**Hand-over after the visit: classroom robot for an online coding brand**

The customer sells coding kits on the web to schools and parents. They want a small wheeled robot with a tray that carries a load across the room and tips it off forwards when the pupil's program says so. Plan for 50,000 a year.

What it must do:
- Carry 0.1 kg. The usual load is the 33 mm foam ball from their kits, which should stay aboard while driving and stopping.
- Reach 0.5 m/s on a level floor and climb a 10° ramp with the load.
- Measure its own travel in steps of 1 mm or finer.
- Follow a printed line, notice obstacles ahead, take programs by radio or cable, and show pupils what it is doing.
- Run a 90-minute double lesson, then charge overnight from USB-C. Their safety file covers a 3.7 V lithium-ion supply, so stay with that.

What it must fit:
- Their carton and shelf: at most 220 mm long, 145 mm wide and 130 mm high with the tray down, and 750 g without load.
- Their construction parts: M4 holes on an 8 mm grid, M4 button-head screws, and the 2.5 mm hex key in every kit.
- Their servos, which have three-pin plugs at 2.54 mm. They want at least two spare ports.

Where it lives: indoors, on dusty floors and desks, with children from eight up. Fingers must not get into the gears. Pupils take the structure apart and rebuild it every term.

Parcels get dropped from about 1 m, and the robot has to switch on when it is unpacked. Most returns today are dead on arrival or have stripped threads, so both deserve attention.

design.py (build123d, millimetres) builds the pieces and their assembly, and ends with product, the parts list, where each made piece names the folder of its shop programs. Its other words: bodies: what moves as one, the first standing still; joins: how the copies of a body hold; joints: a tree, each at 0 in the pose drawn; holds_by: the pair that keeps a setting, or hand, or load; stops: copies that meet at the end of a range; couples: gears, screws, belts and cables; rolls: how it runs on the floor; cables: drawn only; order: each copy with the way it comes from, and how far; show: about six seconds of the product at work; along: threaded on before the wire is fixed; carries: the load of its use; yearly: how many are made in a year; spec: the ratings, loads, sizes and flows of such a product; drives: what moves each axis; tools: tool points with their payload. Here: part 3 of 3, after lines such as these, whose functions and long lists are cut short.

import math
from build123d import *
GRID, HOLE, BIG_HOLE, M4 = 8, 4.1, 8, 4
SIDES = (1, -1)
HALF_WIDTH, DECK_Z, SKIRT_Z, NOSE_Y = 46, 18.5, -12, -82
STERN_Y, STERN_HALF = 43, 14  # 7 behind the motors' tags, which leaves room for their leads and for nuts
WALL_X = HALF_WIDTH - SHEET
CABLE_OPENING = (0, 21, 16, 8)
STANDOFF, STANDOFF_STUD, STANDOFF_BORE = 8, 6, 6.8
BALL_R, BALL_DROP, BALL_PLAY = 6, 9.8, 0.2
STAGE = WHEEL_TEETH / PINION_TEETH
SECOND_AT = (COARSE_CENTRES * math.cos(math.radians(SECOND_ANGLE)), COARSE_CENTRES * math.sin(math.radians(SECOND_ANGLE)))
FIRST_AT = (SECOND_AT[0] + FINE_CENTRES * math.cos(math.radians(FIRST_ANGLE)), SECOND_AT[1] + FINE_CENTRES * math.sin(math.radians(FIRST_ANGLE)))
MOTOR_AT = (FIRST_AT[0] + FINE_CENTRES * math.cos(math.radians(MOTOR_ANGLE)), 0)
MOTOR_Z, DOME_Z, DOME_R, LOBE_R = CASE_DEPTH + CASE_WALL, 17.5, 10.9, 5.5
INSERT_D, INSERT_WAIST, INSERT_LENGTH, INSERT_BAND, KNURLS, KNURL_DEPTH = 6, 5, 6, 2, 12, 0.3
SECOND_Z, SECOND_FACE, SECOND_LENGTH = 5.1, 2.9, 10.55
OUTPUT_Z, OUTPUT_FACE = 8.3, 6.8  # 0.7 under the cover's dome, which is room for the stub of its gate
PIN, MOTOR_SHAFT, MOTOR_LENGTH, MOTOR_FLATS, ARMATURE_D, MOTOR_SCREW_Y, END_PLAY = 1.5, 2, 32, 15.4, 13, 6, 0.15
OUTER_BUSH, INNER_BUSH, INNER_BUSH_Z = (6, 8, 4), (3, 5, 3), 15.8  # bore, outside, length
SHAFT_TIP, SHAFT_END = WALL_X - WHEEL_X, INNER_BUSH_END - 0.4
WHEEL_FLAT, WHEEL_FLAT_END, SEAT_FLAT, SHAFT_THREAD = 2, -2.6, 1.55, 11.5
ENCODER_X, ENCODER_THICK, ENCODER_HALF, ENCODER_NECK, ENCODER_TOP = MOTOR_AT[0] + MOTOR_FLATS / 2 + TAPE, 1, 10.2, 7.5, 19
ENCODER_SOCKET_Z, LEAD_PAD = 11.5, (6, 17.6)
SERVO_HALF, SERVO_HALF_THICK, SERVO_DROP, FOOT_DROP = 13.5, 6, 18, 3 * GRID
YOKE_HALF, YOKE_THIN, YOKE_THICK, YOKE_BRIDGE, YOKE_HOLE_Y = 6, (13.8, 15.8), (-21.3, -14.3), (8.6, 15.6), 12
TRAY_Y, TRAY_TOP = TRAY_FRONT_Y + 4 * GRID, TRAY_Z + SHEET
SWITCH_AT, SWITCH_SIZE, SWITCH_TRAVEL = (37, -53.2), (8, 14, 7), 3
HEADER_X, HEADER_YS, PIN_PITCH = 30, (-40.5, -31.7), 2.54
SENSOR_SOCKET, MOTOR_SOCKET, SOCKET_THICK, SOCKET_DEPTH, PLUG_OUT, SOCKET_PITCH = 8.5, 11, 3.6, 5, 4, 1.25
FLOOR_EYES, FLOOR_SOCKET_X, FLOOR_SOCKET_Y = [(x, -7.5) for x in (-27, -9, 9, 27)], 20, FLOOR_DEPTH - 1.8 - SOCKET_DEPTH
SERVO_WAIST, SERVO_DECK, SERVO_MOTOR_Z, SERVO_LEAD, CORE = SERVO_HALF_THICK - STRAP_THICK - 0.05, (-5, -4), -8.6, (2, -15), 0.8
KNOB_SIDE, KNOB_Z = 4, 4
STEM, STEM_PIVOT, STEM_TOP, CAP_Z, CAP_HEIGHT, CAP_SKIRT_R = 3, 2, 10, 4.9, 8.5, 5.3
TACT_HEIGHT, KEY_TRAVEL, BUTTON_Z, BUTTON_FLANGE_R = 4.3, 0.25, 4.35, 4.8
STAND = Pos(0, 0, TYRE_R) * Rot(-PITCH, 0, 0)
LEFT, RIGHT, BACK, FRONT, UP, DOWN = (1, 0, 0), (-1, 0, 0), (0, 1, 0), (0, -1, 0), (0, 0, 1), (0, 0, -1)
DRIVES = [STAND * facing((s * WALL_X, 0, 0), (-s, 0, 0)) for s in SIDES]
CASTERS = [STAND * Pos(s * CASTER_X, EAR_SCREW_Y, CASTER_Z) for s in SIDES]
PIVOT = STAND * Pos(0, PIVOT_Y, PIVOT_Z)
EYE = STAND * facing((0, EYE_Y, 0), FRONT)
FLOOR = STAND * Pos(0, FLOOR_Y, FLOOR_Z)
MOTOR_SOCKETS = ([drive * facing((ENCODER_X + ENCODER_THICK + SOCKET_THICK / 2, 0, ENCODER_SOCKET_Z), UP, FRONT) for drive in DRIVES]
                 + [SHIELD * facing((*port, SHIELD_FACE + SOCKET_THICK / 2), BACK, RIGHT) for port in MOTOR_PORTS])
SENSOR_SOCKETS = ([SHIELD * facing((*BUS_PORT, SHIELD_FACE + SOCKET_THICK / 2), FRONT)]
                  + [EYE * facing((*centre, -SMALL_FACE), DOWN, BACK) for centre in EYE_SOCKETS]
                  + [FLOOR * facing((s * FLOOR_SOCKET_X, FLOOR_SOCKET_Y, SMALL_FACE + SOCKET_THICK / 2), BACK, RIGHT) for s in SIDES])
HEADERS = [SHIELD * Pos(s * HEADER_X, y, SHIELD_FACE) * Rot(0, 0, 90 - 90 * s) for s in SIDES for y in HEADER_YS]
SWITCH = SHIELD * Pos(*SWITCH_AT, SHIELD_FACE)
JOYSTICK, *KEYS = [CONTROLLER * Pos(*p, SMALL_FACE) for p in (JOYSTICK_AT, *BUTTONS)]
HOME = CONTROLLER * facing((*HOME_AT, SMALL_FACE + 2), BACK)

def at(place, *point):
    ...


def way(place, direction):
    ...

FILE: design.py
def copies(name, first, last=None):
    return [f"{name}-{k}" for k in range(first, (last or first) + 1)]


def put(names, place=None, direction=UP, travel=30):
    return {"put": names.split(", ") if isinstance(names, str) else names} | ({"from": way(place, direction), "travel": travel} if place is not None else {})


def made(name, material, finish, **more):
    return {name: {"folder": name.lower().replace(" ", "_"), "material": material, "finish": finish, **more}}


def bought(name, what, finish, material=None, grams=None, **more):
    return {name: {"bought": what, "finish": finish, **({"material": material, "grams": grams} if material else {}), **more}}


def thread(diameter, pitch, start, end, male=False):
    return {"male": male, "d": diameter, "pitch": pitch, "from": list(start), "to": list(end)}


def cable(thickness, finish, *points):
    """Points are (place, point, direction)."""
    return {"d": thickness, "finish": finish, "through": [["frame", at(place, *point), way(place, direction)] for place, point, direction in points]}


def gear_motor_steps(k, drive):
    """Gear motor number k, built aside."""
    return [
        {"group": f"encoder {k}", "steps": [put(f"Encoder board-{k}"), put(f"Light gate-{k}, Encoder tape-{k}", drive, RIGHT), put(f"Motor socket-{k}", drive, LEFT)]},
        {"group": f"motor {k}", "steps": [
            put(f"Gear cover-{k}"), put(f"Inner bush-{k}", drive, DOWN), put(f"Motor-{k}, Motor rotor-{k}", drive), put(copies("Motor screw", 2 * k - 1, 2 * k), drive, DOWN),
            put(f"Encoder disc-{k}", drive, DOWN), put(f"Pinion-{k}", drive, DOWN), put(f"@encoder {k}", drive, LEFT)]},
        {"group": f"gear motor {k}", "steps": [
            put(copies("Insert", 2 * k - 1, 2 * k)), put(f"Gear case-{k}", drive),  # moulded over them
            put(f"Outer bush-{k}, First pin-{k}, Second pin-{k}", drive),
            put(f"Output shaft-{k}", drive, UP, 40), put(f"First gear-{k}", drive), put(f"Second gear-{k}", drive), put(f"Output gear-{k}", drive),
            put(f"@motor {k}", drive), put(copies("Short case screw", 3 * k - 2, 3 * k), drive, DOWN), put(f"Motor plug-{k}", drive, UP, 35)]},
        put(f"@gear motor {k}", STAND, DOWN, 45), put(copies("Screw M4x8", 2 * k - 1, 2 * k), drive, DOWN),
        {"group": f"wheel {k}", "steps": [put(f"Hub-{k}"), put(f"Tyre-{k}", drive, DOWN)]},
        put(f"@wheel {k}", drive, DOWN), put(f"Wheel screw-{k}", drive, DOWN)]


def motor_cables(k, s):
    """From the encoder board over the motor, up through the deck and round to the shield's rear; and the motor's two leads."""
    drive = DRIVES[k]
    tag_z = MOTOR_Z + MOTOR_LENGTH - 3
    return [cable(1, "black rubber", (MOTOR_SOCKETS[k], PLUG_END, UP), (STAND, (s * 19, 36.2, 5), UP), (STAND, (s * 18.5, 33, 10.5), (0, -0.7, 0.7)),
                  (STAND, (s * 10, 23, 13.4), (-s, 0, 0)), (STAND, (s * 4.5, CABLE_OPENING[1], DECK_Z - 1), UP), (STAND, (s * 6, 27, 22.8), BACK),
                  (STAND, (s * 18, 37, 26), (s, 0, 0)), (STAND, (s * 29, 38, 32), (s, 0, 0.5)), (MOTOR_SOCKETS[k + 2], PLUG_END, DOWN)),
            *[cable(0.9, colour, (drive, (MOTOR_AT[0] + 8.2, t * 3, tag_z), DOWN), (drive, (MOTOR_AT[0] + 8.2, t * 3.5, WALL_X - STERN_HALF - 1), DOWN),
                    (drive, (ENCODER_X + 1.6, t * LEAD_PAD[0], ENCODER_TOP + 3), DOWN), (drive, (ENCODER_X + 1.45, t * LEAD_PAD[0], LEAD_PAD[1]), DOWN)) for t, colour in zip(SIDES, ("red rubber", "black rubber"))]]


def servo_core(k, colour):
    """Round the upright, back under the shield and up its right side to port S1."""
    ways = [((17.5, -90.5, 33), BACK), ((11, -85, 30), RIGHT), ((4, -84.5, 23.5), RIGHT), ((-12, -74, 22), BACK), ((-24, -48, 22), (-0.7, 0.7, 0)),
            ((-44, HEADER_YS[0], 22.5), RIGHT), ((-51.5, HEADER_YS[0], 29.5), UP)]
    return cable(CORE, colour, (PIVOT, (SERVO_HALF, SERVO_LEAD[0], SERVO_LEAD[1] + k * CORE), LEFT),
                 *[(STAND, (x, y - k * CORE * (x < -40), z + k * CORE), direction) for (x, y, z), direction in ways], (HEADERS[2], (15.5, k * PIN_PITCH, 3.4), RIGHT))


BLUE, BLACK, SMOKY, STEEL = "#2f86e0 anodised aluminium", "#2a2a2c plastic", "#85868a clear", "stainless steel"
SHEET_ALLOY, PLATE_ALLOY, PROFILE_ALLOY, ACETAL = "aluminium 5052-H32", "aluminium 6061-T6", "aluminium 6063-T6", "acetal (POM)"
DRIVE_MOTOR = "brushed DC motor, size 180, 5 V, 7900 rpm, 1.5 A stalled, with knurled shaft"
TRAY_SERVO = "micro servo MS-1.5A, 4.6 to 6 V, stall torque 1.5 kg cm (0.147 N m) at 1.2 A, 180 degrees, with horn"
SLIDE_SWITCH = "right-angle slide switch with detent, 0.5 A"
FIVE_WAY = "five-way navigation switch 10 x 10 with centring spring, 50 mA"
TOP_KEY, SIDE_KEY = "tactile switch 6 x 6 x 4.3 with snap dome, 50 mA", "side tactile switch 4 x 4 with snap dome, 50 mA"
PUSHED = [("button A", KEYS[0], "Button plunger-1", "Button switch-1"), ("button B", KEYS[1], "Button plunger-2", "Button switch-2"),
          ("home", HOME, "Home plunger-1", "Home switch-1")]
NAMED = list(zip((1, 2), ("left", "right"), DRIVES))
PLUG_END = (0, 0, SOCKET_DEPTH + PLUG_OUT)

product = {
    "name": "MBot2 carrier: wheeled classroom robot with a tipping tray",
    "yearly": 50000,
    "pieces": {
        **made("Chassis", SHEET_ALLOY, BLUE), **made("Tray plate", PLATE_ALLOY, BLUE), **made("Upright", PLATE_ALLOY, BLUE),
        **made("Beam", PROFILE_ALLOY, BLUE), **made("Bracket", PROFILE_ALLOY, BLUE), **made("Block", PROFILE_ALLOY, BLUE), **made("Tray lip", PROFILE_ALLOY, BLUE),
        **made("Hub", "ABS", BLACK), **made("Tyre", "TPE", "black rubber"), **made("Caster cage", ACETAL, "white plastic"),
        **made("Gear case", "ABS", "#1096b8 plastic"), **made("Gear cover", "ABS", "#1096b8 plastic"),
        **made("First gear", ACETAL, "white plastic"), **made("Second gear", "PA6", "white plastic"), **made("Output gear", ACETAL, "white plastic"),
        **made("Pinion", "brass C360", "brass"), **made("Encoder disc", ACETAL, BLACK),
        **made("Output shaft", "stainless steel 303", STEEL, threads=[thread(2.5, 0.45, (0, 0, SHAFT_TIP), (0, 0, SHAFT_TIP + SHAFT_THREAD))]),
        **made("Servo frame", "ABS", BLACK), **made("Yoke", "ABS", BLACK),
        **made("Shield base", "PC", SMOKY), **made("Shield cover", "PC", SMOKY), **made("Cell tab", "nickel silver", "nickel silver"),
        **made("Cell pad", "foam", "black rubber"), **made("Encoder tape", "foam", "grey rubber"),
        **made("Controller base", "PC", SMOKY), **made("Controller cover", "PC", SMOKY),
        **made("Joystick cap", "ABS", "#a9a9ab plastic"), **made("Button", "ABS", "#a9a9ab plastic"),
        **made("Ultrasonic front", "ABS", BLACK), **made("Ultrasonic back", "ABS", BLACK), **made("Light ring", "PC", "#12cdee plastic"),
        **made("Floor sensor top", "ABS", BLACK), **made("Floor sensor bottom", "ABS", BLACK),
        **{k: v for name in ("Shield", "Controller", "Ultrasonic", "Floor sensor", "Encoder") for k, v in made(f"{name} board", "FR4", BLACK).items()},
        **{f"Screw M4x{n}": {"bought": f"ISO7380 M4x{n}", "finish": STEEL} for n in (8, 10, 16, 22, 25)},
        # Wheel, motor and pivot screws and the M4x22 come with a locking patch on the thread
        **bought("Nut", "ISO4032 M4", STEEL), **bought("Wheel screw", "ISO7045 M2.5x12", STEEL), **bought("Motor screw", "ISO7045 M2x4", "zinc steel"),
        **bought("Pivot screw", "ISO4762 M2x5", "blackened steel"), **bought("Short case screw", "TAPPING 2x6.5", "zinc steel"),
        **bought("Case screw", "TAPPING 2x8", "zinc steel"), **bought("Shield screw", "TAPPING 2x10", "zinc steel"),
        **bought("Insert", "knurled brass nut for moulding in, M4, 6 x 6", "brass", "brass", 0.6, threads=[thread(M4, 0.7, (0, 0, 0), (0, 0, INSERT_LENGTH))]),
        **bought("Caster ball", "BALL 12", "chrome"),
        **bought("First pin", "ISO2338 1.5x10", STEEL), **bought("Second pin", "ISO2338 1.5x16", STEEL),
        **bought("Standoff", "hex standoff M4 x 8 + 6", "brass", "brass", 2.3,
                 threads=[thread(M4, 0.7, (0, 0, 0), (0, 0, -STANDOFF_STUD), True), thread(M4, 0.7, (0, 0, STANDOFF), (0, 0, STANDOFF - STANDOFF_BORE))]),
        **bought("Outer bush", "sintered bronze bush 6 x 8 x 4, flange 10 x 1", "bronze", "sintered bronze", 0.8),
        **bought("Inner bush", "sintered bronze bush 3 x 5 x 3", "bronze", "sintered bronze", 0.25),
        **bought("Motor", DRIVE_MOTOR, "zinc steel", "steel", 20, threads=[thread(2, 0.4, (0, s * MOTOR_SCREW_Y, 0), (0, s * MOTOR_SCREW_Y, 3.2)) for s in SIDES]),
        **bought("Motor rotor", DRIVE_MOTOR, STEEL, "steel", 12),
        **bought("Light gate", "two-channel slotted light gate, 2 mm gap", BLACK, "plastic", 0.1),
        **bought("Servo", TRAY_SERVO, SMOKY, "PC", 4, threads=[thread(2, 0.4, (YOKE_THIN[0] - 0.1, 0, 0), (7.5, 0, 0))]),
        **bought("Servo horn", TRAY_SERVO, BLACK, ACETAL, 1), **bought("Servo motor", TRAY_SERVO, "zinc steel", "steel", 3.5),
        **bought("Servo gears", TRAY_SERVO, "light grey plastic", ACETAL, 1.5), **bought("Servo board", TRAY_SERVO, "light grey plastic", "FR4", 0.8),
        **bought("Cell", "lithium-ion cell 18650, 3.7 V 2500 mAh 7.5 A, with protection", "#3a3a3e plastic", "steel", 45),
        **bought("Power switch", SLIDE_SWITCH, "nickel", "steel", 2), **bought("Switch knob", SLIDE_SWITCH, BLACK, "plastic", 0.2),
        **bought("Servo header", "right-angle header, 3 pins, 2.54 mm, 3 A", "white plastic", "PA6", 0.4),
        **bought("Servo plug", "keyed crimp plug, 3 pins, 2.54 mm, 3 A", "white plastic", "PA6", 0.5),
        **bought("Motor socket", "keyed socket, 6 pins, 1.25 mm, 2 A", "white plastic", "PA6", 0.25),
        **bought("Motor plug", "keyed crimp plug, 6 pins, 1.25 mm, 2 A", "white plastic", "PA6", 0.2),
        **bought("Sensor socket", "keyed socket, 4 pins, 1.25 mm, 2 A", "white plastic", "PA6", 0.2),
        **bought("Sensor plug", "keyed crimp plug, 4 pins, 1.25 mm, 2 A", "white plastic", "PA6", 0.15),
        **bought("Dock socket", "through-hole socket 2 x 7, 2.54 mm, 3 A, turned contacts of 1 N withdrawal force each", BLACK, "plastic", 1.2),
        **bought("Dock plug", "surface-mount pin header 2 x 7, 2.54 mm, 3 A, round pins 4 long", BLACK, "plastic", 1),
        **bought("Display", "colour display module 1.44 inch, 128 x 128, 3.3 V 0.1 W", "black paint", "glass", 5),
        **bought("Speaker", "micro speaker 16 x 9, 8 ohm 0.5 W", BLACK, "plastic", 1.2),
        **bought("Joystick", FIVE_WAY, "dark grey plastic", "plastic", 0.7), **bought("Joystick stem", FIVE_WAY, BLACK, "plastic", 0.1),
        **bought("Button switch", TOP_KEY, "dark grey plastic", "plastic", 0.2), **bought("Button plunger", TOP_KEY, BLACK, "plastic", 0.05),
        **bought("Home switch", SIDE_KEY, "dark grey plastic", "plastic", 0.1), **bought("Home plunger", SIDE_KEY, "#a9a9ab plastic", "plastic", 0.02),
        **bought("Transducer", "ultrasonic transducer 16 x 12, 40 kHz, with spacer", BLACK, "aluminium", 2),
    },
    "bodies": {
        "frame": ["Chassis-1"],
        **{f"{side} wheel": [f"{name}-{k}" for name in ("Hub", "Tyre", "Wheel screw", "Output shaft", "Output gear")] for k, side, _ in NAMED},
        **{f"{side} second gear": [f"Second gear-{k}"] for k, side, _ in NAMED},
        **{f"{side} first gear": [f"First gear-{k}"] for k, side, _ in NAMED},
        **{f"{side} rotor": [f"{name}-{k}" for name in ("Motor rotor", "Pinion", "Encoder disc")] for k, side, _ in NAMED},
        **{f"{side} caster": [f"Caster ball-{k}"] for k, side, _ in NAMED},
        "tray": ["Yoke-1", "Servo horn-1", "Short case screw-7", "Tray plate-1", "Tray lip-1", *copies("Bracket", 3, 8), *copies("Beam", 2, 4),
                 *copies("Screw M4x8", 11, 22), *copies("Screw M4x22", 3, 4), *copies("Nut", 5, 6)],
        "switch knob": ["Switch knob-1"], "joystick": ["Joystick stem-1", "Joystick cap-1"],
        "button A": ["Button plunger-1", "Button-1"], "button B": ["Button plunger-2", "Button-2"], "home": ["Home plunger-1"],
    },
    "joins": [
        *[[f"{a}-{k}", f"{b}-{k}", how] for k in (1, 2) for a, b, how in (
            ("Outer bush", "Gear case", "press"), ("Inner bush", "Gear cover", "press"), ("First pin", "Gear case", "press"), ("Second pin", "Gear case", "press"),
            ("Output gear", "Output shaft", "press"), ("Pinion", "Motor rotor", "press"), ("Encoder disc", "Motor rotor", "press"),
            ("Tyre", "Hub", "press"),  # stretched over the rim's ridge
            ("Light gate", "Encoder board", "solder"), ("Motor socket", "Encoder board", "solder"),
            ("Encoder tape", "Encoder board", "glue"), ("Encoder tape", "Motor", "glue"))],
        *[[f"Gear case-{(k + 1) // 2}", f"Insert-{k}", "overmould"] for k in range(1, 5)],
        ["Servo-1", "Servo frame-1", "snap"], ["Controller base-1", "Shield base-1", "snap"], ["Cell pad-1", "Shield board-1", "glue"],
        # Plugs go in and out by hand, and hold by their contacts' springs
        *[[f"{kind} plug-{k}", f"{kind} socket-{k}", "press"] for kind in ("Motor", "Sensor") for k in range(1, 5)],
        ["Dock plug-1", "Dock socket-1", "press"], ["Servo plug-1", "Servo header-3", "press"],
        *[[name, "Shield board-1", "solder"] for name in (*copies("Motor socket", 3, 4), "Sensor socket-1", *copies("Servo header", 1, 4),
                                                          *copies("Cell tab", 1, 2), "Power switch-1", "Dock socket-1")],
        *[[name, "Cell-1", "weld"] for name in copies("Cell tab", 1, 2)],
        *[[name, "Controller board-1", "solder"] for name in ("Dock plug-1", "Joystick-1", "Speaker-1", "Home switch-1", *copies("Button switch", 1, 2))],
        *[[name, "Ultrasonic board-1", "solder"] for name in (*copies("Transducer", 1, 2), *copies("Sensor socket", 2, 3))],
        *[[name, "Floor sensor board-1", "solder"] for name in copies("Sensor socket", 4, 5)],
        *[[f"Caster ball-{k}", f"Caster cage-{k}", "snap"] for k in (1, 2)],
        *[[f"Button-{k}", f"Button plunger-{k}", "rests"] for k in (1, 2)],  # its flange is shut in under the cover
        ["Display-1", "Controller board-1", "glue"],  # double-sided tape, and its tail is soldered
        ["Joystick cap-1", "Joystick stem-1", "press"],
    ],
    "joints": [
        *[{"name": f"{side} {name}", "type": "hinge", "on": "frame", "moves": f"{side} {name}", "at": at(drive, *centre, z), "axis": list(LEFT)}
          for _, side, drive in NAMED for name, centre, z in (("wheel", (0, 0), OUTER_BUSH[2] / 2), ("second gear", SECOND_AT, OUTPUT_Z),
                                                              ("first gear", FIRST_AT, SECOND_Z), ("rotor", MOTOR_AT, MOTOR_Z))],
        {"name": "tray", "type": "hinge", "on": "frame", "moves": "tray", "at": at(PIVOT, 0, 0, 0), "axis": list(LEFT), "range": [0, 180]},
        *[{"name": f"{side} caster", "type": "ball", "on": "frame", "moves": f"{side} caster", "at": at(caster, 0, 0, -BALL_DROP), "axis": list(LEFT)}
          for side, caster in zip(("left", "right"), CASTERS)],
        # Switch, keys and joystick are held by the detent, domes and spring inside them, which holds_by names by their two parts
        {"name": "power", "type": "slide", "on": "frame", "moves": "switch knob", "at": at(SWITCH, 2, 0, KNOB_Z), "axis": way(STAND, FRONT),
         "range": [0, SWITCH_TRAVEL], "holds_by": ["Switch knob-1", "Power switch-1"]},
        *[{"name": name, "type": "slide", "on": "frame", "moves": name, "at": at(key, 0, 0, 3), "axis": way(key, DOWN), "range": [0, KEY_TRAVEL], "holds_by": pair}
          for name, key, *pair in PUSHED],
        {"name": "joystick", "type": "ball", "on": "frame", "moves": "joystick", "at": at(JOYSTICK, 0, 0, STEM_PIVOT), "axis": way(STAND, UP),
         "range": [-5, 5], "holds_by": ["Joystick stem-1", "Joystick-1"]},  # it tilts four ways and presses down, but doesn't turn
    ],
    "stops": [{"joint": "tray", "at": 0, "between": ["Screw M4x8-15", "Shield cover-1"]}]
    + [{"joint": "power", "at": end, "between": ["Switch knob-1", "Power switch-1"]} for end in (0, SWITCH_TRAVEL)]
    + [{"joint": name, "at": end, "between": pair} for name, _, *pair in PUSHED for end in (0, KEY_TRAVEL)],
    "couples": [{"follows": f"{side} {follows}", "drive": f"{side} {drive}", "ratio": -STAGE, "between": [f"{a}-{k}", f"{b}-{k}"]}
                for k, side, _ in NAMED for follows, drive, a, b in (("second gear", "wheel", "Second gear", "Output gear"),
                                                                     ("first gear", "second gear", "First gear", "Second gear"),
                                                                     ("rotor", "first gear", "Pinion", "First gear"))],
    # A wheel drive has one rating, 0.147 N m at 1.1 A, which it bears for short spells only; the servo holds about half of its stall torque
    # While the robot carries, the tray lies on the shield and the servo rests. Lifting 0.1 kg takes 0.08 N m from the tray's middle, and for a moment 0.107 from the rear rail.
    "drives": [*[{"joint": f"{side} wheel", "by": [f"Motor-{k}", f"Motor rotor-{k}"], "rated": 0.147, "peak": 0.147, "speed": 1200} for k, side, _ in NAMED],
               {"joint": "tray", "by": ["Servo-1", "Servo horn-1"], "rated": 0.08, "peak": 0.147, "speed": 600}],
    "tools": [{"on": "Tray plate-1", "at": at(STAND, 0, TRAY_Y, TRAY_TOP), "payload_kg": 0.1}],
    "rolls": {"along": list(FRONT), "wheels": [[f"{side} {joint}", f"{name}-{k}"] for joint, name in (("wheel", "Tyre"), ("caster.turn", "Caster ball")) for k, side, _ in NAMED]},
    # Rails: the cell (3.7 V, 7.5 A, with its protection) feeds an 8 A fuse beside its tab, and from there the charger and two TPS61022 step-up converters.
    #   Drive rail: 5.3 V and 3.5 A. Logic rail: 5 V and 1 A, from which shield, controller and sensors each make their 3.3 V, so that a stall resets none.
    #   At the peak (5.3 V x (2 x 1.1 + 1.2) A + 5 V x 0.75 A) / 0.9 = 24 W: 6.5 A at 3.7 V, and 7.3 A at 3.3 V, where the shield's controller stops the drives.
    #   The power switch enables both converters: off, it cuts all drives. Off or on, a TP4056 charges the cell at 0.8 A from the controller's USB-C socket,
    #   through the dock; a red light shows it, and a thermistor lies under the cell's flank.
    # Wheel motors, 5 V, 1.1 A rated and 1.5 A stalled: one DRV8411 each (4 A peak), by the six-wire cables and the motors' two leads. It limits the
    #   current to 1.1 A (0.5 W in the chip), and a resettable fuse opens if the wheel stays held. A diode parts their supply from the drive rail,
    #   and a suppressor holds it under 10 V when the robot is pushed.
    #   The chips' second bridges feed two spare ports. These and three servo ports stay empty in this build; what is put on them shares the 3.5 A.
    # Encoders, 5 V and 15 mA: interrupt inputs of the shield's controller, by the same cables. All cables run from contact 1 to contact 1.
    # Servo, 5.3 V and 1.2 A stalled: port S1, by its three-wire lead.
    # Controller, 5 V and 0.5 A: the dock, or its USB-C socket. Its radio has a printed antenna. Its home button stops a program; there is no emergency stop.
    # Ultrasonic unit and floor sensor, 5 V and 0.1 A each: the four-wire serial bus, in a chain from the shield's front port.
    "cables": [
        *motor_cables(0, 1), *motor_cables(1, -1),
        cable(1.2, "black rubber", (SENSOR_SOCKETS[0], PLUG_END, UP), (STAND, (-18, -85, 26), DOWN), (STAND, (-21, -88, 8), DOWN), (SENSOR_SOCKETS[1], PLUG_END, DOWN)),
        cable(1.2, "black rubber", (SENSOR_SOCKETS[2], PLUG_END, UP), (STAND, (14, -97, -4), RIGHT), (STAND, (0, -88, -3.4), BACK), (STAND, (0, -81, -1.8), BACK),
              (STAND, (8, -62, -3), BACK), (STAND, (FLOOR_SOCKET_X, -51, -9.5), DOWN), (SENSOR_SOCKETS[3], PLUG_END, DOWN)),
        *[servo_core(k, colour) for k, colour in zip((-1, 0, 1), ("black rubber", "red rubber", "white rubber"))],
    ],
    "order": [
        put("Chassis-1"), put(copies("Standoff", 1, 2), STAND, FRONT, 40), put(copies("Nut", 7, 8), STAND, BACK),

        *gear_motor_steps(1, DRIVES[0]), *gear_motor_steps(2, DRIVES[1]),
        {"group": "floor sensor", "steps": [
            put("Floor sensor board-1"), put(copies("Sensor socket", 4, 5), FLOOR), put("Floor sensor top-1", FLOOR), put("Floor sensor bottom-1", FLOOR, DOWN),
            put(copies("Case screw", 1, 2), FLOOR, DOWN), put("Sensor plug-4", FLOOR, BACK)]},
        put("@floor sensor", STAND, DOWN), put(copies("Screw M4x16", 1, 2), STAND, DOWN),
        {"group": "casters", "steps": [
            put("Beam-1"), put(copies("Bracket", 1, 2), STAND), put(copies("Caster cage", 1, 2), STAND, DOWN),
            put(copies("Screw M4x10", 1, 4), STAND, DOWN), put(copies("Nut", 1, 2), STAND), put(copies("Caster ball", 1, 2), STAND, DOWN)]},
        put("@casters", STAND, DOWN), put("Screw M4x8-5", STAND, LEFT), put("Screw M4x8-6", STAND, RIGHT),
        {"group": "battery", "steps": [put("Cell-1"), put("Cell tab-1", STAND, LEFT), put("Cell tab-2", STAND, RIGHT)]},
        {"group": "shield", "steps": [
            put("Shield board-1"), put([*copies("Motor socket", 3, 4), *copies("Servo header", 1, 4), "Sensor socket-1", "Dock socket-1"], STAND),
            put("Power switch-1, Switch knob-1", STAND), put("Cell pad-1", STAND), put("@battery", STAND), put("Shield base-1", STAND, DOWN), put("Shield cover-1", STAND),
            put(copies("Shield screw", 1, 4), STAND, DOWN), put("Sensor plug-1", STAND, FRONT)]},
        put("@shield", STAND), put(copies("Screw M4x25", 1, 4), STAND, UP, 45), put(copies("Motor plug", 3, 4), STAND, BACK),
        {"group": "controller", "steps": [
            put("Controller board-1"), put("Dock plug-1", STAND, DOWN), put("Display-1, Speaker-1", STAND), put("Joystick-1, Joystick stem-1", STAND),
            *[put(pair, STAND) for _, _, *pair in PUSHED],
            put([*copies("Button", 1, 2), "Joystick cap-1"], STAND), put("Controller cover-1", STAND), put("Controller base-1", STAND, DOWN),
            put(copies("Case screw", 3, 6), STAND, DOWN)]},
        put("@controller", STAND),
        {"group": "servo", "steps": [put("Servo frame-1"), put("Servo-1, Servo horn-1, Servo motor-1, Servo gears-1, Servo board-1", STAND)]},
        {"group": "nose", "steps": [
            put("Upright-1"), put("Block-1", STAND, FRONT), put(copies("Screw M4x8", 9, 10), STAND, BACK), put("@servo", STAND, FRONT),
            put(copies("Screw M4x22", 1, 2), STAND, BACK), put(copies("Nut", 3, 4), STAND, FRONT)]},
        put("@nose", STAND, FRONT), put(copies("Screw M4x8", 7, 8), STAND, FRONT),
        {"group": "ultrasonic unit", "steps": [
            put("Ultrasonic board-1"), put(copies("Transducer", 1, 2), EYE), put(copies("Sensor socket", 2, 3), EYE, DOWN), put(copies("Light ring", 1, 2), EYE),
            put("Ultrasonic front-1", EYE), put("Ultrasonic back-1", EYE, DOWN), put(copies("Case screw", 7, 8), EYE, DOWN), put(copies("Sensor plug", 2, 3), EYE, DOWN)]},
        put("@ultrasonic unit", EYE), put(copies("Screw M4x16", 3, 4), EYE),
        put("Yoke-1", STAND, UP, 40), put("Short case screw-7", STAND, RIGHT, 45), put("Pivot screw-1", STAND, LEFT, 45),  # the yoke stays on the servo
        {"group": "tray", "steps": [
            put("Tray plate-1"), put(copies("Bracket", 3, 6), STAND), put(copies("Bracket", 7, 8), STAND), put(copies("Screw M4x8", 11, 16), STAND, DOWN),
            put("Beam-2", STAND, LEFT), put(copies("Screw M4x8", 17, 18), STAND, LEFT), put("Beam-3", STAND, RIGHT), put(copies("Screw M4x8", 19, 20), STAND, RIGHT),
            put("Beam-4", STAND, BACK), put(copies("Screw M4x8", 21, 22), STAND, BACK)]},
        put("@tray", STAND, UP, 40), put("Tray lip-1", STAND), put("Nut-5", STAND, LEFT), put("Nut-6", STAND, RIGHT),
        put(copies("Screw M4x22", 3, 4), STAND, UP, 45), put("Servo plug-1", STAND, RIGHT),
    ],
    "show": [{"move": {"roll": 150}, "seconds": 2}, {"light": True, "seconds": 0.5}, {"move": {"tray": 95}, "seconds": 1.2},
             {"move": {"tray": 0}, "seconds": 1}, {"move": {"roll": 0}, "seconds": 1.8}],
    "carries": [{"on": ["Tray plate-1"], "newtons": 1}],
    "spec": {"grams": 650, "size": [129, 195, 113], "volts": 3.7},
}
